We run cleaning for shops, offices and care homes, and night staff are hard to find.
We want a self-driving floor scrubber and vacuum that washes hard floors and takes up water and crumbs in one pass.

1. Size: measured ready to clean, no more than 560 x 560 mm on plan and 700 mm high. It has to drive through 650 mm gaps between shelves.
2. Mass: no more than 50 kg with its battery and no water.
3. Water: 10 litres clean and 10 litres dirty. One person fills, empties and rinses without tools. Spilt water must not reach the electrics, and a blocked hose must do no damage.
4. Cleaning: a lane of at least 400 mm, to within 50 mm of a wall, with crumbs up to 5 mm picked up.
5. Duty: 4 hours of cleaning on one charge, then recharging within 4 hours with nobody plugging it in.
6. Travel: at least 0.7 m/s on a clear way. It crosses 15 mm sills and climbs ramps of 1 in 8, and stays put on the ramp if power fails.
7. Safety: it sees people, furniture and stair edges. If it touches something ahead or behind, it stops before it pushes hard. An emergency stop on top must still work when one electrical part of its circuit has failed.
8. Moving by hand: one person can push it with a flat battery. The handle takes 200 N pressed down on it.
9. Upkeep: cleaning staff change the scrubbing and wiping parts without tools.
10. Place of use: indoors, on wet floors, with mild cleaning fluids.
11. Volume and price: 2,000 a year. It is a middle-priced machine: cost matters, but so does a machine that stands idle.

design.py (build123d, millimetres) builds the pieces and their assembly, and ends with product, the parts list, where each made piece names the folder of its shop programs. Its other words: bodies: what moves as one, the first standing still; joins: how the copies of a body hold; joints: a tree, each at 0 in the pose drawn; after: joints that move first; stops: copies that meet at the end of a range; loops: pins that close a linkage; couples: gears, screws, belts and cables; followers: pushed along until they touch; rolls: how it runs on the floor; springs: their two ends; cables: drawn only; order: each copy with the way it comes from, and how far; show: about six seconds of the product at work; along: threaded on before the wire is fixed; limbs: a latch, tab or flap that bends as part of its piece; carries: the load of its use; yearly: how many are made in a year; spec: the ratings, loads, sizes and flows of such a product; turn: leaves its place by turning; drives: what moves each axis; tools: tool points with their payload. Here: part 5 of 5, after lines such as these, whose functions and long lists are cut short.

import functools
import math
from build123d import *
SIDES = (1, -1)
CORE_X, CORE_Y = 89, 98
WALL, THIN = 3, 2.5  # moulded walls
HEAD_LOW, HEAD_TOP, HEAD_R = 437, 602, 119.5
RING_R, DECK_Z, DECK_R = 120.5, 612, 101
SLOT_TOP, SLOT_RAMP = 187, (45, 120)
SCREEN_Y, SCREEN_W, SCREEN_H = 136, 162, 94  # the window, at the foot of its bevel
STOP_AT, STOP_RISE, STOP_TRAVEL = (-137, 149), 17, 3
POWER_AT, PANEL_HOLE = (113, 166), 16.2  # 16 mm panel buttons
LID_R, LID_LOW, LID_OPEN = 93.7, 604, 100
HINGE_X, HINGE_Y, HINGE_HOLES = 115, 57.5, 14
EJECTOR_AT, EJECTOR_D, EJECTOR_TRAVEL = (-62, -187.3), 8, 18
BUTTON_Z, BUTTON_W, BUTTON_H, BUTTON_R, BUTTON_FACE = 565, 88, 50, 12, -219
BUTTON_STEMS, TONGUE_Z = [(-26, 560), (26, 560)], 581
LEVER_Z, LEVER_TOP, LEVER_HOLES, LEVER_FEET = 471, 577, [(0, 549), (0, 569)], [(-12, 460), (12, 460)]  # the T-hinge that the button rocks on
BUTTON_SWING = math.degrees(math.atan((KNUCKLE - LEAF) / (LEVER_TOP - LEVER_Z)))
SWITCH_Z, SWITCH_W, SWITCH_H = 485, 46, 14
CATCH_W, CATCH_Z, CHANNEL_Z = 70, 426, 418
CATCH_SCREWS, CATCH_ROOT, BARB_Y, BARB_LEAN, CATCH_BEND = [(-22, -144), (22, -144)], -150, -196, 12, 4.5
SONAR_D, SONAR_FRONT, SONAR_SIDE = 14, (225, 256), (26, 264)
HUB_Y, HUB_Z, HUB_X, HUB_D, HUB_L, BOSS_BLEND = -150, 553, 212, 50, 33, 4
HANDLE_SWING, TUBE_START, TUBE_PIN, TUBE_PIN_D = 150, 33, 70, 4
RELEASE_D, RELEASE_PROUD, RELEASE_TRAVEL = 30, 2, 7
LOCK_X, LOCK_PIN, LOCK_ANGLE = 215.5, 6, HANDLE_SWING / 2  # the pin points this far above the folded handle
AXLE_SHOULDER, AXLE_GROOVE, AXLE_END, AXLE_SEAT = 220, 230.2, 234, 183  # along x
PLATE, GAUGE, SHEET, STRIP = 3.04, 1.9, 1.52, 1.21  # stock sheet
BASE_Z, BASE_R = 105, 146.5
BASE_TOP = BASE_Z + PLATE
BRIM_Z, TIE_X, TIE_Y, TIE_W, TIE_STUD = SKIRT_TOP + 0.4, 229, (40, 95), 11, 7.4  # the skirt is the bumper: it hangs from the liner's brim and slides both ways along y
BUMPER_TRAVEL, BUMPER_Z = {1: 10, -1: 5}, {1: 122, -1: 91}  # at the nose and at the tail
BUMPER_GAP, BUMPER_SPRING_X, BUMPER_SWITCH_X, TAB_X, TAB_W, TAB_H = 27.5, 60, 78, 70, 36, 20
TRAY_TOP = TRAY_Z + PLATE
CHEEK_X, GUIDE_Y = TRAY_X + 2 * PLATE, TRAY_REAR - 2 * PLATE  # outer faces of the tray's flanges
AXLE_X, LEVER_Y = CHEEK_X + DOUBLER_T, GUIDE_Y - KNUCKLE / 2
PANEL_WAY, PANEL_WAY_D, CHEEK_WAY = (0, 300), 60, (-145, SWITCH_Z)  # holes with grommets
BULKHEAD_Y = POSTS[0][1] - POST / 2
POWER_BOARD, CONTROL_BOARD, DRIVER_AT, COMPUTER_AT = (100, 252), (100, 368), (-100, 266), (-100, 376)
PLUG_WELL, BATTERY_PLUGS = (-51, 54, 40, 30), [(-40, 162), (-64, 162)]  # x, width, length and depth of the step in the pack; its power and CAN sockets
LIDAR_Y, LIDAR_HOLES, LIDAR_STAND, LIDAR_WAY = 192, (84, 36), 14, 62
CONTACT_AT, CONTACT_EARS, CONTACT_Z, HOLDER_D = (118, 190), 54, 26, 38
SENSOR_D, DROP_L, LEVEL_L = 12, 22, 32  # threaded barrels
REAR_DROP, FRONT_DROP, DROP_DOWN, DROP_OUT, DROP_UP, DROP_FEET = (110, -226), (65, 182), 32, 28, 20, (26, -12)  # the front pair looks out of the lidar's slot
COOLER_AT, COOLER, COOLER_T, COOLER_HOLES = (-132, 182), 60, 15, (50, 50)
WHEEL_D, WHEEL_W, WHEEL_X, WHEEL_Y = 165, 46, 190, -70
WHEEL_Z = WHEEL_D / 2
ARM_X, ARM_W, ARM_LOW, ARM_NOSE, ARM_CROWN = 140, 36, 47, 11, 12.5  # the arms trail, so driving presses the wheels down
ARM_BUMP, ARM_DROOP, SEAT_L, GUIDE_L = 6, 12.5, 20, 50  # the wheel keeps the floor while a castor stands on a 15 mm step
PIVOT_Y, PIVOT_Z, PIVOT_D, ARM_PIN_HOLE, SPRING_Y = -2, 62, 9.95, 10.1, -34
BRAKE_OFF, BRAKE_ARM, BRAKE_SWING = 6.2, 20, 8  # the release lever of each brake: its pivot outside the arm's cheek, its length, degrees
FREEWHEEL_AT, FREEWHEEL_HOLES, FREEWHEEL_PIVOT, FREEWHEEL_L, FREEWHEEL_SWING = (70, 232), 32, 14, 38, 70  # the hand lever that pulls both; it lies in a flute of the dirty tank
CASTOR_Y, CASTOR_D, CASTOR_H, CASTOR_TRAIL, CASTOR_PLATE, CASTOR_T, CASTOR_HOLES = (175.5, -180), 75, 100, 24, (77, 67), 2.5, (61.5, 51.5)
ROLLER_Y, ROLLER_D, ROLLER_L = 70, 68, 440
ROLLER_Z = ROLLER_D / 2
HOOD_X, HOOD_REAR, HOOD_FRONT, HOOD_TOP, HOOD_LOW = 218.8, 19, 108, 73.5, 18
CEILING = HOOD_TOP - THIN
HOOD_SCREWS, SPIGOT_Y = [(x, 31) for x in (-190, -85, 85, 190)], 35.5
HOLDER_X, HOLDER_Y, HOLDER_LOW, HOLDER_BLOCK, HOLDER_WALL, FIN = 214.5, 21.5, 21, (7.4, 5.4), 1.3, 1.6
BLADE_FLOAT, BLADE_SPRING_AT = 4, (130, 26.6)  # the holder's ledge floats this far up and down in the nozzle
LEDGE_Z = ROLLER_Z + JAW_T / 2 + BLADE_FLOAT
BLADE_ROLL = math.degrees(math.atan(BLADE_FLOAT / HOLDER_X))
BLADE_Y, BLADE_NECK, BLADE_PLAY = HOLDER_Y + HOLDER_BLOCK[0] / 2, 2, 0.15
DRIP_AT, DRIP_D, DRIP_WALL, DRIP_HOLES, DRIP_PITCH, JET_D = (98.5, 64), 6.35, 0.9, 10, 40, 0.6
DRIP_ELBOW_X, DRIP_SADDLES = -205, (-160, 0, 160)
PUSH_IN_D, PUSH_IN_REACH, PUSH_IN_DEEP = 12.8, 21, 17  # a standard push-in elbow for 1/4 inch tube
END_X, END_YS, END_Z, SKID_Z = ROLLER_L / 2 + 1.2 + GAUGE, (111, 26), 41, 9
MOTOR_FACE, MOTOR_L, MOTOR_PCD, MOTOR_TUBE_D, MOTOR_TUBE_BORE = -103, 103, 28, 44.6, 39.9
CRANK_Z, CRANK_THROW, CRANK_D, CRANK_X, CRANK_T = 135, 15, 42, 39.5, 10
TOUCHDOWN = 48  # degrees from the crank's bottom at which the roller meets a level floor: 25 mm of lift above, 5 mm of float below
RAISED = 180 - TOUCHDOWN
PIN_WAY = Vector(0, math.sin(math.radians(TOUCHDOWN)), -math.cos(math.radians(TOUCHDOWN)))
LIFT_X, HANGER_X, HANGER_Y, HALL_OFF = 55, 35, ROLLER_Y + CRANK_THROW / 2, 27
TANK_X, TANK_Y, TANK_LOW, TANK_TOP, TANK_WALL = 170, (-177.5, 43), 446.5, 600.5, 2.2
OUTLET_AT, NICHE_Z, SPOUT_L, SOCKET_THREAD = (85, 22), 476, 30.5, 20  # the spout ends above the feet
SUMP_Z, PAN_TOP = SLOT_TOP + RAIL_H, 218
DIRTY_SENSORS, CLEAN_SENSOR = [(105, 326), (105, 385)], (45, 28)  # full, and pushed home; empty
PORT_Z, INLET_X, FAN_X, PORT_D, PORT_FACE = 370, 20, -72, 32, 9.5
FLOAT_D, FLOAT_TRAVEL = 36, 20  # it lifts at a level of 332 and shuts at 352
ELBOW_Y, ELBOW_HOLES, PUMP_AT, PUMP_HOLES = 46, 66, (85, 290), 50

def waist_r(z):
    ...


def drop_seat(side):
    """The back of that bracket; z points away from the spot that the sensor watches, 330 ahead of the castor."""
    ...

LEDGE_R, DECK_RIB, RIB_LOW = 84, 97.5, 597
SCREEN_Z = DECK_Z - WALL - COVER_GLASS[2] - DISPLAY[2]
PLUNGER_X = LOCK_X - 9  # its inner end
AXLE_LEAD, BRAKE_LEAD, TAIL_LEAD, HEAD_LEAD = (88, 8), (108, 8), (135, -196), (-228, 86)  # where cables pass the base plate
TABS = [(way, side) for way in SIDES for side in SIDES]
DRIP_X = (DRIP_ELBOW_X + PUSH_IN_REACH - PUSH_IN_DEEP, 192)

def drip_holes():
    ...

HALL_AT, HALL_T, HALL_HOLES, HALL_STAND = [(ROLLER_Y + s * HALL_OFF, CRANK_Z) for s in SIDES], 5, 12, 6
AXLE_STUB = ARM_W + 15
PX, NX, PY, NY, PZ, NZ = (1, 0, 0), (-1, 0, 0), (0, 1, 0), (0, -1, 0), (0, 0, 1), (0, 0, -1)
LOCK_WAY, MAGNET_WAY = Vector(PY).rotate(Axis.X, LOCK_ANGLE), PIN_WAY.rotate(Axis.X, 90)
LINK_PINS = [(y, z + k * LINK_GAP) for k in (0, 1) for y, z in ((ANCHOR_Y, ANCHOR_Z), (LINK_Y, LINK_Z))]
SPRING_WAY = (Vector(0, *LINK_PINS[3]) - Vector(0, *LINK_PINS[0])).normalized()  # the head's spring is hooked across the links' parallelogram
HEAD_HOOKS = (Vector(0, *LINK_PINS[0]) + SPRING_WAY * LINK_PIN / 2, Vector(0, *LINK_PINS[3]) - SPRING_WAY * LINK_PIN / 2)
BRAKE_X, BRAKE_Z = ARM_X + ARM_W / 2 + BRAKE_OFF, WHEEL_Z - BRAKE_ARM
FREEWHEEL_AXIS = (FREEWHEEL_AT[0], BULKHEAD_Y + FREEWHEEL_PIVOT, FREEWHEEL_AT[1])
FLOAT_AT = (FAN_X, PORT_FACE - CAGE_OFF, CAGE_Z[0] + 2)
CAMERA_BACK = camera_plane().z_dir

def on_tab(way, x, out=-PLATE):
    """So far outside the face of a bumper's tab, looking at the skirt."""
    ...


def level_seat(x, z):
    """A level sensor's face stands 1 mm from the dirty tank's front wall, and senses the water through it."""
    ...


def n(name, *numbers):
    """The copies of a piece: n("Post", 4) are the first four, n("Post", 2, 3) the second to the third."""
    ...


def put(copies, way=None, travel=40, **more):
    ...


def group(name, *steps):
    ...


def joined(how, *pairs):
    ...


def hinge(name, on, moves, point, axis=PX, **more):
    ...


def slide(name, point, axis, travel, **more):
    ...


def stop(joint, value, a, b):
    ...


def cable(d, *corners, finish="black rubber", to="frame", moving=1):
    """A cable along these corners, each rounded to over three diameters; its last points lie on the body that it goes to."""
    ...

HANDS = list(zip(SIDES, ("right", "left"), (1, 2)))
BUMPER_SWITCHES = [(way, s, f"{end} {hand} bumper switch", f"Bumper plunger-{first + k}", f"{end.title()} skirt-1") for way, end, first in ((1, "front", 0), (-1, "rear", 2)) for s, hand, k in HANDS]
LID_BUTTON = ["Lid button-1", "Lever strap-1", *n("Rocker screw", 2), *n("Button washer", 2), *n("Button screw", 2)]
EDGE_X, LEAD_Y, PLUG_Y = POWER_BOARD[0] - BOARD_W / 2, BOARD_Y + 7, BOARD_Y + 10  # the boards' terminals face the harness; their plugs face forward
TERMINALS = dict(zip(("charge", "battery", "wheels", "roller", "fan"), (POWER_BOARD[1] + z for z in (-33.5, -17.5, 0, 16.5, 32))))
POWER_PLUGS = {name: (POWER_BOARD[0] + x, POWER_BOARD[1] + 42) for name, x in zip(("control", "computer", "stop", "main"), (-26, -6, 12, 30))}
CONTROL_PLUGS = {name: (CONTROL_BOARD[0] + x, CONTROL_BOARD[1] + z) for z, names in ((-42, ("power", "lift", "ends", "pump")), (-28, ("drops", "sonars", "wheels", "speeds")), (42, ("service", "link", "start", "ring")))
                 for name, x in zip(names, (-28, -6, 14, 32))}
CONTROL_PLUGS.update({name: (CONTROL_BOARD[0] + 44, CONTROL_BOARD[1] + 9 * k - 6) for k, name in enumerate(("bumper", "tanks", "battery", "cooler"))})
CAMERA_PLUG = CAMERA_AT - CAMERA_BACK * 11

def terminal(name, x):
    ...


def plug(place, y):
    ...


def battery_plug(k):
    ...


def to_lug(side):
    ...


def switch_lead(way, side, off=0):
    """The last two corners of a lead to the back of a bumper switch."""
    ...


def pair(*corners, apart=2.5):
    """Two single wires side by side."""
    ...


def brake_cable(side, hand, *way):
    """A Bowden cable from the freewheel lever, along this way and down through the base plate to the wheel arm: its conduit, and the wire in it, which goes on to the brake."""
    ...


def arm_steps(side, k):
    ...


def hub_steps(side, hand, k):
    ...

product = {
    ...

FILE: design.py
    "bodies": {
        "frame": ["Base plate-1"],
        "axle": ["Cross bar-1", *n("Wheel arm", 2), *n("Hub motor stator", 2), *n("Axle spacer", 2), *n("Wheel nut", 2), *n("Arm bush", 4), *n("Cable adjuster", 2), *n("Adjuster nut", 2)],
        **{f"{hand} brake": [f"Brake lever-{k}"] for _, hand, k in HANDS}, "freewheel": ["Freewheel lever-1"],
        "bumper": ["Front skirt-1", "Rear skirt-1", "Right cover-1", "Left cover-1", *n("Magnet", 12), *n("Tie strip", 2), *n("Skirt screw", 8)],
        **{name: [plunger] for _, _, name, plunger, _ in BUMPER_SWITCHES},
        **{f"{hand} wheel": [f"Hub motor rotor-{k}", f"Tyre-{k}"] for _, hand, k in HANDS},
        **{f"{end} {part}": [f"Castor {part}-{k}"] for k, end in ((1, "front"), (2, "rear")) for part in ("fork", "wheel")},
        "lower link": ["Head link-1", *n("Link bush", 4)], "upper link": ["Head link-2", *n("Link bush", 5, 8)],
        "head": ["Head carrier-1", *n("End nut", 4), "Hood-1", "Nozzle-1", "Hose cuff-1", "Scraper-1", *n("Hood screw", 4),
                 "Motor tube-1", "Motor seal-1", "Slim inner ring-1", "Roller motor-1", *n("Motor screw", 4), *n("End screw", 2), "Idle cap-1", "Bearing outer ring-1",
                 *n("Thumb screw", 2), "Drip bar-1", "Drip elbow-1", "Drip plug-1", "Link pin-2", "Link pin-4", *n("Link clip", 3, 4), *n("Link clip", 7, 8)],
        "blade": ["Blade holder-1", "Squeegee-1"],
        "roller": ["Roller motor shaft-1", "Drive cup-1", "Cup washer-1", "Cup screw-1", "Roller core-1", "Core dog-1", "Slim outer ring-1", "Roller pile-1", "Idle plug-1", "Plug washer-1", "Plug screw-1", "Bearing inner ring-1"],
        "crank": ["Lift motor shaft-1", "Crank-1", "Crank pin-1", "Set screw-1", "Crank magnet-1"],
        "handle": ["Handle tube-1", "Handle sleeve-1", *n("Hub", 2), *n("Tube pin", 2)],
        **{f"{hand} release": [f"Release button-{k}", f"Release plunger-{k}", f"Lock pin-{k}"] for _, hand, k in HANDS},
        "lid": ["Lid-1", "Striker-1", *n("Striker screw", 2), *n("Hinge moving leaf", 2), *n("Hinge screw", 5, 8), "Right stay-1", "Left stay-1", *n("Stay screw", 4)],
        "lid button": LID_BUTTON, "ejector": ["Ejector pin-1"],
        "stop button": ["Stop head-1"],
        "clean tank": ["Clean tank-1", "Tank top-1", "Tank valve-1", "Filler cap-1", "Carry strap-1", *n("Carry washer", 2), *n("Carry screw", 2)],
        "dirty tank": ["Dirty tank-1", "Tank floor-1", "Right grip-1", "Left grip-1", "Float valve-1", "Tank lid-1", "Lid gasket-1", "Tank catch-1", *n("Catch screw", 2),
                       *n("Tank latch", 2), *n("Latch washer", 2), *n("Latch screw", 2)],
        "float": ["Float-1"],
    },
    "joins": [
        # Spot welds on the brackets, fillet welds on beams, doublers, tank stop and cross bar; a hot-plate weld on the clean tank.
        *joined("weld", ([*n("Arm bracket", 2), "Link bracket-1", *n("Side beam", 2)], "Base plate-1"), ([*n("Axle doubler", 2), "Tank stop-1"], "Tray-1"), (n("Wheel arm", 2), "Cross bar-1"), ("Tank top-1", "Clean tank-1")),
        *joined("glue", (["Tank floor-1", "Right grip-1", "Left grip-1"], "Dirty tank-1")),  # gap-filling methacrylate, in lap joints
        *joined("press", (n("Insert", 9), "Deck-1"), (n("Insert", 10, 11), "Head shell-1")),  # set with a hot tip
        *joined("press", ([*n("Castor nut", 8), *n("Plate nut", 8), *n("Clinch nut", 6), *n("Lidar standoff", 4), *n("Spring seat", 2), *n("Bumper standoff", 4)], "Base plate-1"),
                (n("Clinch nut", 7, 10) + n("Lever nut", 2), "Tray-1"), (n("Bracket nut", 4), "Slot roof-1"),
                ("Ejector-1", "Deck-1"), ("Motor seal-1", "Motor tube-1"), ("Hose cuff-1", "Hood-1"), ("Hose cuff-2", "Hose elbow-1"), ("Float valve-1", "Dirty tank-1"),
                (n("End nut", 4), "Head carrier-1"), (n("Panel standoff", 16), "Board panel-1"), (n("Switch standoff", 4), "Lift bracket-1"),
                *[(n("Arm bush", 2 * k - 1, 2 * k), f"Wheel arm-{k}") for k in (1, 2)], *[(n("Link bush", 4 * k - 3, 4 * k), f"Head link-{k}") for k in (1, 2)],
                ("Bearing outer ring-1", "Idle cap-1"), (["Drip elbow-1", "Drip plug-1"], "Drip bar-1"), ("Crank pin-1", "Crank-1"),
                *[([f"Lock pin-{k}", f"Release button-{k}"], f"Release plunger-{k}") for k in (1, 2)], *[(f"Tube pin-{k}", f"Hub-{k}") for k in (1, 2)], (n("Tube pin", 2), "Handle tube-1")),
        *joined("glue", ([*n("Bump pad", 2), *n("Battery pad", 2)], "Base plate-1"), (["Roller pile-1", "Core dog-1", "Slim outer ring-1"], "Roller core-1"), ("Crank magnet-1", "Crank-1"), (n("Port gasket", 3), "Bulkhead-1"),
                (n("Magnet", 6), "Front skirt-1"), (n("Magnet", 7, 9), "Right cover-1"), (n("Magnet", 10, 12), "Left cover-1"), ("Window-1", "Head shell-1"), (n("Post seal", 4), "Tray-1"), ("LED strip-1", "Deck-1"),
                ("Lid gasket-1", "Tank lid-1"), ("Handle sleeve-1", "Handle tube-1"), (["Drip bar-1", "Nozzle-1"], "Hood-1"),
                ("Scraper-1", "Nozzle-1"), ([*n("Front sonar", 2), *n("Side sonar", 2)], "Front shell-1")),
        *joined("clamp", (n("Edge trim", 2), "Base plate-1")),
        *joined("snap", (n("Grommet", 8), "Base plate-1"), ("Grommet-9", "Tray-1"), ("Panel grommet-1", "Board panel-1"), ("Main switch-1", "Head shell-1"), ("Tank valve-1", "Clean tank-1"), ("Filler cap-1", "Tank top-1")),
        *joined("magnet", *[(f"Magnet-{k}", f"Magnet-{k + 6}") for k in range(1, 7)]),
        *joined("rests", ("Lid gasket-1", "Dirty tank-1"), ("Battery hatch-1", "Liner-1")),
    ],
    "joints": [
        hinge("axle", "frame", "axle", (0, PIVOT_Y, PIVOT_Z), NX, range=[-ARM_DROOP, ARM_BUMP]),
        *[hinge(f"{hand} wheel", "axle", f"{hand} wheel", (s * WHEEL_X, WHEEL_Y, WHEEL_Z)) for s, hand, _ in HANDS],
        # To push the robot without power, the dirty tank is drawn out and the freewheel lever behind it is thrown down: it holds both brakes off.
        hinge("freewheel", "frame", "freewheel", FREEWHEEL_AXIS, range=[0, FREEWHEEL_SWING], holds_by=["Freewheel case-1", "Freewheel lever-1"]),
        *[hinge(f"{hand} brake", "axle", f"{hand} brake", (s * BRAKE_X, WHEEL_Y, WHEEL_Z), (0, s, 0)) for s, hand, _ in HANDS],
        *[hinge(f"{end} swivel", "frame", f"{end} fork", (0, y, CASTOR_H), PZ) for end, y in zip(("front", "rear"), CASTOR_Y)],
        *[hinge(f"{end} wheel", f"{end} fork", f"{end} wheel", (0, y - CASTOR_TRAIL, CASTOR_D / 2)) for end, y in zip(("front", "rear"), CASTOR_Y)],
        hinge("lift", "frame", "crank", (CRANK_X, ROLLER_Y, CRANK_Z), range=[-TOUCHDOWN, RAISED]),
        hinge("upper link", "frame", "upper link", (0, *LINK_PINS[2])), hinge("lower link", "frame", "lower link", (0, *LINK_PINS[0])),
        hinge("head", "upper link", "head", (0, *LINK_PINS[3])),
        # The head weighs 24 N and its spring adds 11 N. Two springs put 15 N of that on the blade, which follows the floor on its own; the roller has the rest.
        {"name": "blade", "type": "turn-slide", "on": "head", "moves": "blade", "at": [0, BLADE_Y, LEDGE_Z + FIN / 2], "axis": list(PZ), "about": list(PY),
         "range": {"slide": [-BLADE_FLOAT, BLADE_FLOAT], "turn": [-BLADE_ROLL, BLADE_ROLL]}, "after": {"lift": RAISED}},
        hinge("roller", "head", "roller", (0, ROLLER_Y, ROLLER_Z)),

        hinge("handle", "frame", "handle", (0, HUB_Y, HUB_Z), range=[0, HANDLE_SWING], after={f"{hand} release": RELEASE_TRAVEL for _, hand, _ in HANDS}, holds_by=["Lock pin-1", "Hub-1"]),
        *[slide(f"{hand} release", (s * LOCK_X, HUB_Y, HUB_Z), (-s, 0, 0), RELEASE_TRAVEL) for s, hand, _ in HANDS],
        hinge("lid", "frame", "lid", (0, HINGE_Y, LID_LOW), NX, range=[0, LID_OPEN], after={"lid button": BUTTON_SWING}, holds_by=["Hinge fixed leaf-1", "Hinge moving leaf-1"]),
        hinge("lid button", "frame", "lid button", (0, LEVER_Y, LEVER_Z), NX, range=[0, BUTTON_SWING]),
        slide("ejector", (*EJECTOR_AT, LID_LOW), PZ, EJECTOR_TRAVEL),
        {**slide("bumper", (0, 0, BRIM_Z), NY, 0), "range": [-BUMPER_TRAVEL[-1], BUMPER_TRAVEL[1]]},  # the switches' preload centres it
        *[slide(name, on_tab(way, s * BUMPER_SWITCH_X).position, (0, -way, 0), BUMPER_TRAVEL[way]) for way, s, name, _, _ in BUMPER_SWITCHES],
        slide("stop button", (*STOP_AT, DECK_Z + STOP_RISE), NZ, STOP_TRAVEL),
        slide("clean tank", (0, sum(TANK_Y) / 2, TANK_TOP), PZ, 190, comes_out=True, after={"lid button": BUTTON_SWING, "lid": LID_OPEN}, holds_by="hand"),
        slide("dirty tank", (0, -100, SUMP_Z), NY, 260, comes_out=True, after={"catch": CATCH_BEND}, holds_by=["Tank catch-1", "Head shell-1"]),
        slide("float", FLOAT_AT, PZ, FLOAT_TRAVEL, on="dirty tank", holds_by="load"),
    ],
    "couples": [{"follows": f"{hand} brake", "drive": "freewheel", "ratio": BRAKE_SWING / FREEWHEEL_SWING, "cable": True} for _, hand, _ in HANDS],
    "followers": [{"joint": "ejector", "between": ["Ejector pin-1", "Lid-1"], "toward": 1},
                  *[{"joint": name, "between": [plunger, half], "toward": -1} for _, _, name, plunger, half in BUMPER_SWITCHES]],
    "limbs": [{"name": "catch", "of": "Tank catch-1", "box": [[-CATCH_W, -230, CATCH_Z - 1], [CATCH_W, CATCH_ROOT, HEAD_LOW + 5]], "at": [0, CATCH_ROOT, CATCH_Z + THIN / 2], "axis": list(PX), "range": [0, CATCH_BEND]}],
    "loops": [{"between": ["lower link", "head"], "at": [0, *LINK_PINS[1]], "axis": list(PX)},
              {"between": ["head", "crank"], "at": list(Vector(HANGER_X + GAUGE / 2, ROLLER_Y, CRANK_Z) + PIN_WAY * CRANK_THROW), "axis": list(PX), "type": "slot", "along": list(PY)}],
    "stops": [
        stop("axle", -ARM_DROOP, "Wheel arm-1", "Spring guide-1"), stop("axle", ARM_BUMP, "Wheel arm-1", "Bump pad-1"),
        stop("bumper", BUMPER_TRAVEL[1], "Front skirt-1", "Edge trim-1"), stop("bumper", -BUMPER_TRAVEL[-1], "Rear skirt-1", "Edge trim-2"),
        *[stop("blade.slide", s * BLADE_FLOAT, "Blade holder-1", "Nozzle-1") for s in SIDES],
        *[stop("freewheel", end, "Freewheel lever-1", "Freewheel case-1") for end in (0, FREEWHEEL_SWING)], *[stop("float", end, "Float-1", "Float valve-1") for end in (0, FLOAT_TRAVEL)],
        *[stop(f"{hand} release", end, f"Lock pin-{k}", f"Handle axle-{k}") for _, hand, k in HANDS for end in (0, RELEASE_TRAVEL)],
        *[stop("handle", end, "Hub-1", "Lock pin-1") for end in (0, HANDLE_SWING)], stop("lid", 0, "Lid-1", "Deck-1"), stop("lid", LID_OPEN, "Right stay-1", "Deck-1"),
        stop("lid button", 0, "Button washer-1", "Tray-1"), stop("lid button", BUTTON_SWING, "Lever strap-1", "Tray-1"),
        stop("clean tank", 0, "Clean tank-1", "Tray-1"), stop("dirty tank", 0, "Dirty tank-1", "Port gasket-1"),
    ],
    "springs": [
        *[{"copy": f"Arm spring-{k}", "from": ["axle", [s * ARM_X, SPRING_Y, ARM_LOW + PLATE]], "to": ["frame", [s * ARM_X, SPRING_Y, BASE_Z]]} for s, _, k in HANDS],
        *[{"copy": f"Bumper spring-{k}", "from": ["frame", list(on_tab(way, s * BUMPER_SPRING_X, 0).position)], "to": ["bumper", list(on_tab(way, s * BUMPER_SPRING_X, BUMPER_GAP).position)]}
          for k, (way, s) in enumerate(TABS, 1)],
        *[{"copy": f"Blade spring-{k}", "from": ["blade", [s * BLADE_SPRING_AT[0], BLADE_SPRING_AT[1], LEDGE_Z + FIN]], "to": ["head", [s * BLADE_SPRING_AT[0], BLADE_SPRING_AT[1], CEILING]]} for s, _, k in HANDS],
        {"copy": "Head spring-1", "from": ["frame", list(HEAD_HOOKS[0])], "to": ["head", list(HEAD_HOOKS[1])]},
        *[{"copy": f"Release spring-{k}", "from": ["frame", [s * AXLE_SEAT, HUB_Y, HUB_Z]], "to": [f"{hand} release", [s * PLUNGER_X, HUB_Y, HUB_Z]]} for s, hand, k in HANDS],
        *[{"copy": f"Button spring-{k + 1}", "from": ["lid button", [x, BUTTON_FACE + THIN, z]], "to": ["frame", [x, GUIDE_Y, z]]} for k, (x, z) in enumerate(BUTTON_STEMS)],
    ],
    "drives": [
        *[{"joint": f"{hand} wheel", "by": [f"Hub motor stator-{k}", f"Hub motor rotor-{k}"], "rated": 5, "peak": 12, "speed": 556, "brake": True} for _, hand, k in HANDS],  # 0.8 m/s
        {"joint": "roller", "by": ["Roller motor-1", "Roller motor shaft-1"], "rated": 1.2, "peak": 2.4, "speed": 3000},
        {"joint": "lift", "by": ["Lift motor-1", "Lift motor shaft-1"], "rated": 3.5, "peak": 7, "speed": 60},
    ],
    "rolls": {"along": list(PY), "wheels": [["right wheel", "Tyre-1"], ["left wheel", "Tyre-2"], ["front wheel", "Castor wheel-1"], ["rear wheel", "Castor wheel-2"]]},
    "tools": [{"on": "Clean tank-1", "at": [0, sum(TANK_Y) / 2, (TANK_LOW + TANK_TOP) / 2], "payload_kg": 10}, {"on": "Dirty tank-1", "at": [0, -110, PAN_TOP + 55], "payload_kg": 10}],
    "carries": [{"on": ["Clean tank-1"], "newtons": 100}, {"on": ["Tank floor-1"], "newtons": 100}],
    # Rails. Battery, 25.6 V 30 Ah: through a 40 A fuse on the power board; it reports charge, current and temperature on CAN. It is charged at 29 V 10 A from the two contacts,
    #   through a 15 A fuse and an ideal diode that keeps them dead; the controller senses their voltage, and so knows that it is docked.
    # Motor rail, 24 V, behind two 40 A relays in series. Each coil runs through one contact of the stop button and a transistor of the controller, which closes the first,
    #   lets a PTC charge the rail past the second, closes the second, and does so again only after the start button. It reads the rail, and so finds a welded contact.
    #   A small relay stands in series with the PTC; its coil runs through the second relay's stop contact, so that no single welded relay keeps the rail live.
    #   The rail feeds the wheel driver (20 A fuse; 2 x 7 A, 15 A peak; one cable with phases, Halls, encoder and brake to each hub motor, whose 0.3 A brakes fall in without it),
    #   the fan (8.5 A, 12 A fuse) and the roller motor (3.5 A, 7 A fuse), which have drivers of their own, and on the control board (3 A fuse)
    #   the lift motor's bridge (0.6 A, 2.5 A stalled) and the pump's transistor (0.2 A).
    # Logic rail, 24 V 3 A behind the main switch: computer (0.7 A; USB to screen, camera and lidar), light ring (0.3 A), cooling fan (0.1 A) and three level sensors.
    # 5 V 2 A and 3.3 V, made on the control board: controller, inertial unit, CAN, speed signals, four sonars, four drop sensors, four bumper switches (front and rear of each side in series), two end switches and the start button.
    #   Fan and pump stop when the dirty tank is full or out, and the pump also when the clean tank is empty. At each start the controller drives against the brakes, and stays put if they have been left released.
    #   It runs at 0.8 m/s only where lidar, camera and sonars see a free way. Within 0.5 m of anything it runs at 0.15 m/s, and needs 4.8 of the bumper's 10 mm to trip and brake;
    #   it backs at 0.1 m/s, over floor that it has just crossed, and needs 2.7 of the rear 5 mm. It takes every sill with a run-up. It is round enough to turn in the room that the lidar and side sonars have cleared.
    # The currents above are ratings, by which fuses and wires are sized. Scrubbing, it draws: fan 95 W (10.4 L/s at 2 kPa; its 200 W and 20 kPa are for spills and a blocked hose),
    #   roller 37, wheels 16, brakes held at half voltage 4, pump 3, computer 17, ring 3, cooling fan 2, sensors and boards 4. That is 181 W, and 4.0 h from 95% of the pack's 768 Wh.
    "cables": [
        cable(38, (INLET_X, ELBOW_Y, PORT_Z - 45), (INLET_X, ELBOW_Y, 280), (0, SPIGOT_Y, 140), (0, SPIGOT_Y, HOOD_TOP + 24), finish="grey rubber", to="head"),  # a stretch hose of 32 bore, 150 to 450 long
        cable(6, (*OUTLET_AT, TRAY_TOP - 34), (*OUTLET_AT, 385), (PUMP_AT[0], 31.5, 345), (PUMP_AT[0], 31.5, PUMP_AT[1] + 31), finish="clear"),  # water, tank to pump
        cable(6, (PUMP_AT[0], 31.5, PUMP_AT[1] - 31), (PUMP_AT[0], 31.5, 172), (62, 88, 175), (-100, 88, 175), (-135, 76, 175), (-165, 74, 172), (DRIP_ELBOW_X, DRIP_AT[0], 126),
              (DRIP_ELBOW_X, DRIP_AT[0], DRIP_AT[1] + PUSH_IN_REACH), finish="clear", to="head"),  # water, pump to drip bar
        *brake_cable(1, "right", (*BRAKE_LEAD, 162)), *brake_cable(-1, "left", (40, BRAKE_LEAD[1], 172), (-BRAKE_LEAD[0], BRAKE_LEAD[1], 172)),
        cable(8, *terminal("battery", 14), (14, LEAD_Y, BATTERY_PLUGS[0][1]), (BATTERY_PLUGS[0][0], 100, BATTERY_PLUGS[0][1]), battery_plug(0), finish="red rubber"),
        cable(3, *plug(CONTROL_PLUGS["battery"], 176), (-13, 176, 345), (-13, 119, 205), (-13, 119, 151), (-42, 100, 151), (-42, 34, 151), (BATTERY_PLUGS[1][0], 10, BATTERY_PLUGS[1][1]), battery_plug(1)),  # CAN
        cable(4, *terminal("charge", 29), (29, LEAD_Y, 143), (46, 174, 143), (*CONTACT_AT, 143), *to_lug(1), finish="red rubber"),
        cable(4, *terminal("charge", 24), (24, LEAD_Y + 7, 128), (-46, 152, 128), (-CONTACT_AT[0], CONTACT_AT[1], 128), *to_lug(-1)),
        cable(8, *terminal("wheels", DRIVER_AT[0] + 48.5), finish="red rubber"),
        cable(6, (DRIVER_AT[0] + 48.5, 132, 235), (-20, 132, 235), (-20, 132, 125), (-30, AXLE_LEAD[1], 125), (*AXLE_LEAD, 125), (*AXLE_LEAD, WHEEL_Z), (AXLE_LEAD[0] - 4, WHEEL_Y, WHEEL_Z),
              (ARM_X + ARM_W / 2 - AXLE_STUB, WHEEL_Y, WHEEL_Z), to="axle"),
        cable(6, (DRIVER_AT[0] + 48.5, 124, 220), (-30, 124, 220), (-30, 124, 138), (-41, 70, 135), (-41, AXLE_LEAD[1], 135), (-AXLE_LEAD[0], AXLE_LEAD[1], 135), (-AXLE_LEAD[0], AXLE_LEAD[1], WHEEL_Z),
              (4 - AXLE_LEAD[0], WHEEL_Y, WHEEL_Z), (AXLE_STUB - ARM_X - ARM_W / 2, WHEEL_Y, WHEEL_Z), to="axle"),
        cable(4, *terminal("roller", 30), (1, LEAD_Y + 8, TERMINALS["roller"]), (1, LEAD_Y + 8, 117), (-172, 126, 117), (-207, 78, 132), (-END_X - 10, ROLLER_Y, 132), (-END_X - 10, ROLLER_Y, ROLLER_Z), (MOTOR_FACE - MOTOR_L, ROLLER_Y, ROLLER_Z), to="head", moving=3),
        cable(5, *terminal("fan", -8), (-8, 85.5, 290), (-12, 85.5, PORT_Z), (FAN_X + 30, 85.5, PORT_Z)),
        cable(3, *plug(CONTROL_PLUGS["pump"], 141), (14, 141, 312), (14, 97, 312), (PUMP_AT[0], 97, PUMP_AT[1]), (PUMP_AT[0], BULKHEAD_Y + 66, PUMP_AT[1])),
        cable(3, *plug(CONTROL_PLUGS["lift"], 150), (37, 150, 305), (37, 135, 200), (37, 135, CRANK_Z), (LIFT_X + 0.8, 140, CRANK_Z)),
        *[cable(2, *plug(CONTROL_PLUGS["ends"], 154), (x, 154, 303), (x, 118, 303), (x, 118, 167), (46.5, y, 167), (46.5, y, z + 10)) for x, (y, z) in zip((22, 26), HALL_AT)],
        *[cable(2, *plug(CONTROL_PLUGS["drops"], 158), (s * 33, 163, 293), (s * 33, 118, 293), (s * 37, 118, 164), (s * 128, 112, 164), (s * 131, 8, 164), (s * 151, -8, 125), (s * 151, -200, 125),
                (s * 128, REAR_DROP[1], 125), (s * REAR_DROP[0], REAR_DROP[1], 125), (s * REAR_DROP[0], REAR_DROP[1], BASE_TOP + 3)) for s in SIDES],
        *[cable(2, *plug(CONTROL_PLUGS["drops"], 161), (s * 48, 168, 290), *[(drop_seat(s) * Pos(0, 0, z)).position for z in (20, 3)]) for s in SIDES],
        *[cable(2, *plug(CONTROL_PLUGS["bumper"], 172), (s * 8, 172, 335), (s * 8, 136, 205), (s * 8, 136, 150), (s * 42, 166, 150), (s * 62, 186, 150), *switch_lead(1, s, -2 * s)) for s in SIDES],
        *[cable(2, *switch_lead(1, s, 2 * s)[::-1], (s * 122, 135, 122), (s * 126, 112, 150), (s * 128, 8, 150), (s * 147, -8, 121), (s * 147, -180, 121), (s * TAIL_LEAD[0], TAIL_LEAD[1], 121),
                (s * TAIL_LEAD[0], TAIL_LEAD[1], BUMPER_Z[-1]), *switch_lead(-1, s)) for s in SIDES],
        *[cable(3, *plug(CONTROL_PLUGS["tanks"], 148), (x, 148, 350), (x, 135, 321), (x, y, 321), *lead) for x, y, lead in (
            *[(x, y, [(level_seat(*place) * Pos(0, 0, -z)).position for z in (90, LEVEL_L)]) for x, y, place in zip((6, 1), (92, 88), DIRTY_SENSORS)],
            (-4, 80, [(CLEAN_SENSOR[0], 75, 395), (*CLEAN_SENSOR, 395), (*CLEAN_SENSOR, TRAY_TOP - LEVEL_L)]))],
        cable(3, *plug(CONTROL_PLUGS["cooler"], 188), (-60, 195, 290), (COOLER_AT[0] + 27, 200, 240), (COOLER_AT[0] + 27, 200, SLOT_TOP + WALL + COOLER_T)),
        *[cable(2, *plug(CONTROL_PLUGS["sonars"], 175), (0, 175, z), (0, CORE_Y + waist_r(z) - 20.5, z)) for z in SONAR_FRONT],
        *[cable(2, *plug(CONTROL_PLUGS["sonars"], 165), (s * 150, 162, 300), (s * 185, 110, SONAR_SIDE[1]), (s * 190, *SONAR_SIDE), (s * (CORE_X + waist_r(SONAR_SIDE[1]) - 20.5), *SONAR_SIDE)) for s in SIDES],
        cable(3, (COMPUTER_AT[0] + 55, 133, 350), (-8, 133, 350), (-4, 134, 140), (0, LIDAR_Y - 30, 140)),
        cable(4, *plug(POWER_PLUGS["control"], 146), *plug(CONTROL_PLUGS["power"], 146)[::-1]),
        cable(3, *plug(POWER_PLUGS["computer"], 168), (-20, 168, 362), (-20, 140, 362), (COMPUTER_AT[0] + 55, 140, 362), finish="red rubber"),
        cable(3, *plug(CONTROL_PLUGS["wheels"], 170), (-25, 170, 305), (-25, 140, 300), (DRIVER_AT[0] + 48.5, 140, 300)),  # CAN
        cable(2, *plug(CONTROL_PLUGS["speeds"], 198), (-18, 198, 318), (-18, 85.5, 318), (-20, 85.5, PORT_Z - 6), (FAN_X + 29.4, 85.5, PORT_Z - 6)),  # speed of the fan
        cable(2, *plug(CONTROL_PLUGS["speeds"], 166), (5, 166, 300), (5, 131, 205), (5, 131, 113), (-170, 119, 113), (-200, 84, 137), (-END_X - 10, ROLLER_Y + 5, 136), (-END_X - 10, ROLLER_Y + 5, ROLLER_Z),
              (MOTOR_FACE - MOTOR_L, ROLLER_Y + 5, ROLLER_Z), to="head", moving=3),  # speed of the roller
        cable(3, *plug(CONTROL_PLUGS["link"], 140), (-20, 144, 385), (COMPUTER_AT[0] + 55, 140, 385)),
        cable(3, (COMPUTER_AT[0] + 55, 126, 404), (-32, 126, 404), (-32, 124, 560), (0, SCREEN_Y, 575), (0, SCREEN_Y, SCREEN_Z - 7)),
        cable(3, (COMPUTER_AT[0] + 55, 126, 396), (-24, 126, 396), (-24, 122, 480), (-70, 135, 500), CAMERA_PLUG - Vector(70, 0, 0), CAMERA_PLUG - Vector(45, 0, 0)),
        *[lead for s in SIDES for lead in pair(*plug(POWER_PLUGS["stop"], 181 + 3 * s), (-10, 181 + 3 * s, 380), *[(x, y + 3 * s, z) for x, y, z in ((-10, 122, 408), (-10, 120, 520), (*STOP_AT, 545), (*STOP_AT, DECK_Z - 34))], apart=6)],
        *pair(*plug(CONTROL_PLUGS["start"], 144), (22, 144, 410), (22, 124, 424), (22, 124, 520), (*POWER_AT, 560), (*POWER_AT, DECK_Z - 24)),
        *pair(*plug(CONTROL_PLUGS["ring"], 148), (32, 148, 410), (32, 124, 424), (32, 124, 500), (60, CORE_Y + DECK_RIB + 0.7, 560), (60, CORE_Y + DECK_RIB + 0.7, RIB_LOW + 0.5)),
        cable(3, *plug(POWER_PLUGS["main"], 185), (10, 185, 380), (10, 120, 405), (10, 118, 470), (150, 108, 482), (190, 100, 482), (187, *CHEEK_WAY), (163, *CHEEK_WAY), (148, -162, SWITCH_Z), (120, -180, SWITCH_Z),
              (95, -203, SWITCH_Z), (SWITCH_W / 2 - 1, -204, SWITCH_Z)),
    ],
    "order": [
        put("Base plate-1"), put([*n("Arm bracket", 2), "Link bracket-1"], NZ), put(n("Side beam", 2), PZ, 10), put(n("Castor nut", 8) + n("Clinch nut", 3, 6), PZ, 10), put(n("Plate nut", 8) + n("Clinch nut", 2), NZ, 10),
        put(n("Lidar standoff", 4), NZ, 20), put(n("Spring seat", 2), PZ, 25), put(n("Bumper standoff", 2), NY, 25), put(n("Bumper standoff", 3, 4), PY, 25),
        put(n("Bump pad", 2), NZ, 10), put(n("Grommet", 8), PZ, 10), put("Edge trim-1", PY, 12), put("Edge trim-2", NY, 12),
        put(n("Post", 4), PZ, 50), put(["Beam screw-1", "Beam screw-3"], PX, 15), put(["Beam screw-2", "Beam screw-4"], NX, 15), put(n("Post screw", 4), NZ, 25),
        *[step for k, (way, _) in enumerate(TABS, 1) for step in (put([f"Bumper switch-{k}", f"Bumper plunger-{k}"], (0, -way, 0), 35), put(f"Switch nut-{k}", (0, way, 0), 35))],
        group("roller drive", put("Motor tube-1"), put(["Roller motor-1", "Roller motor shaft-1"], NX, 150), put(n("Motor screw", 4), PX, 15), put("Motor seal-1", NX, 20),
              put("Drive cup-1", PX, 20), put("Cup washer-1", PX, 20), put("Cup screw-1", PX, 25)),
        group("roller", put("Roller core-1"), put("Core dog-1", NX, 140), put(["Slim outer ring-1", "Slim inner ring-1"], NX, 10), put("Roller pile-1", PX, 450)),
        group("idle end", put("Idle cap-1"), put(["Bearing outer ring-1", "Bearing inner ring-1"], NX, 15), put("Idle plug-1", NX, 15), put("Plug washer-1", PX, 10), put("Plug screw-1", PX, 20)),
        group("nozzle", put("Nozzle-1"), put("Scraper-1", PY, 10), put("Blade holder-1", NY, 15)),
        group("drip bar", put("Drip bar-1"), put("Drip elbow-1", NX, 20), put("Drip plug-1", PX, 10)),
        group("hood", put("Hood-1"), put("@drip bar", NZ, 70), put(n("Blade spring", 2), NZ, 60), put("@nozzle", NZ, 70)),
        group("head", put("Head carrier-1"), put(n("End nut", 2), NX, 10), put(n("End nut", 3, 4), PX, 10), put("@hood", NZ, 90), put(n("Hood screw", 4), PZ, 15), put("Hose cuff-1", PZ, 25),
              put("@roller drive", NX, 165), put(n("End screw", 2), NX, 10), put("Squeegee-1", PX, 480), put("@roller", PX, 460), put("@idle end", PX, 25), put(n("Thumb screw", 2), PX, 10)),
        *[group(f"{name} link", put(f"Head link-{k}"), put([f"Link bush-{4 * k - 3}", f"Link bush-{4 * k - 1}"], PX, 10), put([f"Link bush-{4 * k - 2}", f"Link bush-{4 * k}"], NX, 10)) for k, name in ((1, "lower"), (2, "upper"))],
        group("hung head", put("@head"), put("@upper link", NY, 40), put("@lower link", NY, 40), put(["Link pin-2", "Link pin-4"], PX, 130), put(n("Link clip", 3, 4) + n("Link clip", 7, 8), NZ, 14),
              put("Head spring-1", -SPRING_WAY, 80)),
        put("@hung head", NZ, 140), put(["Link pin-1", "Link pin-3"], PX, 130), put(n("Link clip", 2) + n("Link clip", 5, 6), NZ, 14),
        group("axle", put("Cross bar-1"), put("Wheel arm-1", PX, 45), put("Wheel arm-2", NX, 45), *[step for s, _, k in HANDS for step in arm_steps(s, k)]),
        put(n("Arm spring", 2), NZ, 50), put("@axle", NZ, 120), put("Arm pin-1", NX, 50), put("Arm pin-2", PX, 50), put(n("Arm clip", 4), NZ, 20), put(n("Spring guide", 2), NZ, 70),
        group("crank", put("Crank-1"), put("Crank pin-1", NX, 25), put("Crank magnet-1", MAGNET_WAY, 10)),
        group("lift", put("Lift bracket-1"), put(n("Switch standoff", 4), PX, 10), put(["Lift motor-1", "Lift motor shaft-1"], PX, 25), put(n("Lift screw", 4), NX, 12),
              put("@crank", NX, 15), put("Set screw-1", -PIN_WAY, 20), put(n("End switch", 2), NX, 12), put(n("Switch screw", 4), NX, 15)),
        put("@lift", path=[[9, 0, 0], [0, 0, 60]]), put(n("Foot screw", 2), PZ, 12),
        put(n("Castor spacer", 8), NZ, 10), *[put([f"Castor {part}-{k}" for part in ("plate", "fork", "wheel")], NZ) for k in (1, 2)], put(n("Castor washer", 8), NZ, 10), put(n("Castor screw", 8), NZ, 20),
        *[step for k in (1, 2) for step in (group(f"contact {k}", put(f"Contact holder-{k}"), put(f"Charge contact-{k}", NZ, 25),
                                                  *[put(copy, PZ, 90) for copy in (f"Contact washer-{k}", f"Contact nut-{k}", f"Cable lug-{k}", f"Lock washer-{k}", f"Contact nut-{k + 2}")]), put(f"@contact {k}", NZ))],
        put(n("Holder screw", 4), NZ, 12), put(n("Drop sensor", 2), PZ, 30), put(n("Sensor nut", 2), NZ, 30), put("Lidar-1", PZ, 20), put(n("Lidar screw", 4), PZ, 12),
        put(n("Battery pad", 2), PZ, 10), put("Liner-1", PZ, 350), put(n("Liner screw", 4), PZ, 90),
        put("Battery-1", PZ, 90), put(n("Battery strap", 2), PZ, 90), put(n("Strap screw", 4), PZ, 90), put("Battery hatch-1", PZ, 15),
        group("front skirt", put("Front skirt-1"), put(n("Magnet", 3), PX, 10), put(n("Magnet", 4, 6), NX, 10)),
        put(n("Bumper spring", 2), PY, 30), put(n("Bumper spring", 3, 4), NY, 30), put("@front skirt", PY, 280), put("Rear skirt-1", NY, 280), put(n("Tie strip", 2), PZ, 10), put(n("Skirt screw", 8), PZ, 20),
        *[step for s, hand, k in HANDS for step in (group(f"{hand} cover", put(f"{hand.title()} cover-1"), put(n("Magnet", 4 + 3 * k, 6 + 3 * k), (-s, 0, 0), 10)), put(f"@{hand} cover", (s, 0, 0), 30))],
        group("roof", put("Slot roof-1"), put(n("Bracket nut", 4), NZ, 10), put("Cooling fan-1", PZ, 15), put(n("Fan screw", 4), NZ, 15)),
        put("@roof", PZ, 270), put("Muffler foam-1", PZ, 20), put("Muffler-1", PZ, 110), put(n("Roof screw", 4), PZ, 20),
        group("fan", put("Suction fan-1"), put(n("Fan buffer", 3), NY, 15)),
        group("level sensors", put(n("Level sensor", 2)), put(n("Level nut", 2), PY, 35)),
        group("bulkhead", put("Bulkhead-1"), put(n("Port gasket", 2), NY, 10), put("Port gasket-3", PY, 10), put("@fan", PY, 20), put(["Hose elbow-1", "Water pump-1"], PY, 20),
              put(["Freewheel case-1", "Freewheel lever-1"], PY, 25), put(n("Buffer screw", 3) + n("Unit screw", 6), NY, 12), put("Hose cuff-2", NZ, 25), put("@level sensors", NY, 25), put(n("Level nut", 3, 4), PY, 25)),
        put("@bulkhead", PZ, 260), put(n("Bulkhead screw", 4), NY, 20),
        group("panel", put("Board panel-1"), put(n("Panel standoff", 16), NY, 15), put("Panel grommet-1", PY, 10)),
        put("@panel", PY, 30), put(n("Panel screw", 4), PY, 20), put(["Power board-1", "Control board-1", "Wheel driver-1", "Computer-1"], PY, 20), put(n("Board screw", 16), PY, 130),
        *[step for s, hand, k in HANDS for step in (group(f"{hand} drop sensor", put(f"Drop bracket-{k}"), put(f"Drop sensor-{k + 2}", Plane(drop_seat(s)).z_dir, 30),
                                                          put(f"Sensor nut-{k + 2}", -Plane(drop_seat(s)).z_dir, 25)), put(f"@{hand} drop sensor", PZ, 260))],
        put(n("Bracket screw", 4), PZ, 260),
        group("head shell", put("Tray-1"), put("Axle doubler-1", PX, 10), put("Axle doubler-2", NX, 10), put("Tank stop-1", PZ, 10), put(n("Clinch nut", 7, 10), PZ, 10), put(n("Lever nut", 2), PY, 10), put("Grommet-9", PX, 10),
              put(["Lever foot-1", "Lever strap-1"], NY, 10), put(n("Lever screw", 2), NY, 12), put("Depth camera-1", PY, 20), put(n("Camera screw", 2), CAMERA_BACK, 15),
              put(n("Post seal", 4), NZ, 10), put("Head shell-1", NZ, 170), put(n("Insert", 10, 11), NZ, 10), put(n("Head screw", 2), NZ, 12), put(n("Hanger spacer", 2), NZ, 10), put(n("Hanger washer", 2), NZ, 10), put(n("Hanger screw", 2), NZ, 25),
              put(["Tank socket-1", "Level sensor-3"], PZ), put(["Socket nut-1", "Level nut-5"], NZ), put("Main switch-1", NY, 20), put("Window-1", PY, 60),
              put(n("Button spring", 2), NY), put("Lid button-1", NY, 50), put(n("Button washer", 2), PY, 10), put(n("Button screw", 2) + n("Rocker screw", 2), PY, 20),
              *[step for hand in HANDS for step in hub_steps(*hand)]),
        put("@head shell", PZ, 60), put(n("Post screw", 5, 8), PZ, 25),
        group("clean tank", put("Clean tank-1"), put("Tank valve-1", PZ, 180), put("Tank top-1", PZ, 35), put("Carry strap-1", PZ, 15), put(n("Carry washer", 2), PZ, 15), put(n("Carry screw", 2), PZ, 20), put("Filler cap-1", PZ, 25)),
        put("@clean tank", PZ, 190),
        group("deck", put("Deck-1"), put(n("Insert", 9), NZ, 10), put("LED strip-1", NZ, 15), put("Light ring-1", NZ, 30), put("Screen-1", NZ, 20), put(n("Screen screw", 4), NZ, 15),
              put(["Stop button-1", "Stop head-1"], PZ), put("Start button-1", PZ), put(n("Panel nut", 2), NZ), put(["Ejector-1", "Ejector pin-1"], PZ, 50),
              put("Lid-1", PZ, 25), *[put([f"Hinge fixed leaf-{k}", f"Hinge moving leaf-{k}"], NZ, 25) for k in (1, 2)], put(n("Hinge screw", 8), NZ, 15),
              put(["Striker-1", "Right stay-1", "Left stay-1"], NZ, 15), put(n("Striker screw", 2) + n("Stay screw", 4), NZ, 15), put(n("Pillar", 9), NZ, 15)),
        put("@deck", PZ, 180, aside={name: [0, 3.7, 0] for name in LID_BUTTON}), put(n("Head screw", 3, 6), NZ, 12),
        *[put(n(name, first, last), path=[[0, 0, -15], out]) for name in ("Sealing washer", "Pillar screw") for first, last, out in ((1, 2, [260, 0, 0]), (3, 3, [-120, 0, 0]), (4, 5, [0, 80, 0]))],
        # Every lead is plugged in now, with the boards in the open. The front shell comes off again after two screws, which lie behind the dirty tank.
        group("front shell", put("Front shell-1"), put(n("Front sonar", 2), PY, 30), put("Side sonar-1", PX, 30), put("Side sonar-2", NX, 30)),
        put("@front shell", PY, 280), put(n("Shell screw", 2), NZ, 25),
        group("handle", put("Handle tube-1"), put("Handle sleeve-1", along="Handle tube-1")), put("@handle", PY, 80), put("Tube pin-1", PX, 30), put("Tube pin-2", NX, 30),
        group("tank lid", put("Tank lid-1"), put("Lid gasket-1", NZ, 25)),
        group("dirty tank", put("Dirty tank-1"), put("Right grip-1", PX, 60), put("Left grip-1", NX, 60), put("Tank floor-1", NZ, 60), put(["Float valve-1", "Float-1"], path=[[0, -45.5, 0], [0, 0, 150]]),
              put("Tank catch-1", PZ, 25), put(n("Catch screw", 2), PZ, 25), put("@tank lid", PZ, 25),
              put(n("Tank latch", 2), PZ, 25), put(n("Latch washer", 2), PZ, 20), put(n("Latch screw", 2), PZ, 25)),
        put("@dirty tank", NY, 280),
    ],
    "show": [
        {"move": {"lift": RAISED, "blade.slide": -BLADE_FLOAT}, "seconds": 0.7}, {"move": {"roll": 200}, "seconds": 0.8}, {"move": {"lift": 0, "blade.slide": 0}, "seconds": 0.7}, {"light": True, "seconds": 0.2},
        {"move": {"roll": 650, "roller": -2160}, "seconds": 2, "steady": True},
        {"move": {"right release": RELEASE_TRAVEL, "left release": RELEASE_TRAVEL, "lid button": BUTTON_SWING, "catch": CATCH_BEND}, "seconds": 0.3},
        {"move": {"handle": HANDLE_SWING}, "seconds": 0.9}, {"move": {"lid": LID_OPEN, "dirty tank": 150}, "seconds": 0.9},
    ],
    "spec": {"size": [503, 503, 629], "grams": 42000, "volts": 25.6, "watts": 190, "run_hours": 4,
             "flows": [{"of": "water", "bar": 0.3, "in": [DRIP_X[0] + 2, *DRIP_AT], "out": [drip_holes()[-1], *DRIP_AT], "bore": 4},
                       {"of": "air", "bar": 0.2, "in": [INLET_X, BULKHEAD_Y + 3, PORT_Z], "out": [FAN_X, BULKHEAD_Y + 8, PORT_Z], "open": {"float": 0}, "shut": {"float": FLOAT_TRAVEL}, "bore": 24}],
             "loads": [{"on": "Handle sleeve-1", "newtons": 200, "way": list(NZ)}, {"in": "Dirty tank-1", "bar": 0.2}]},  # the tank's is a vacuum
}
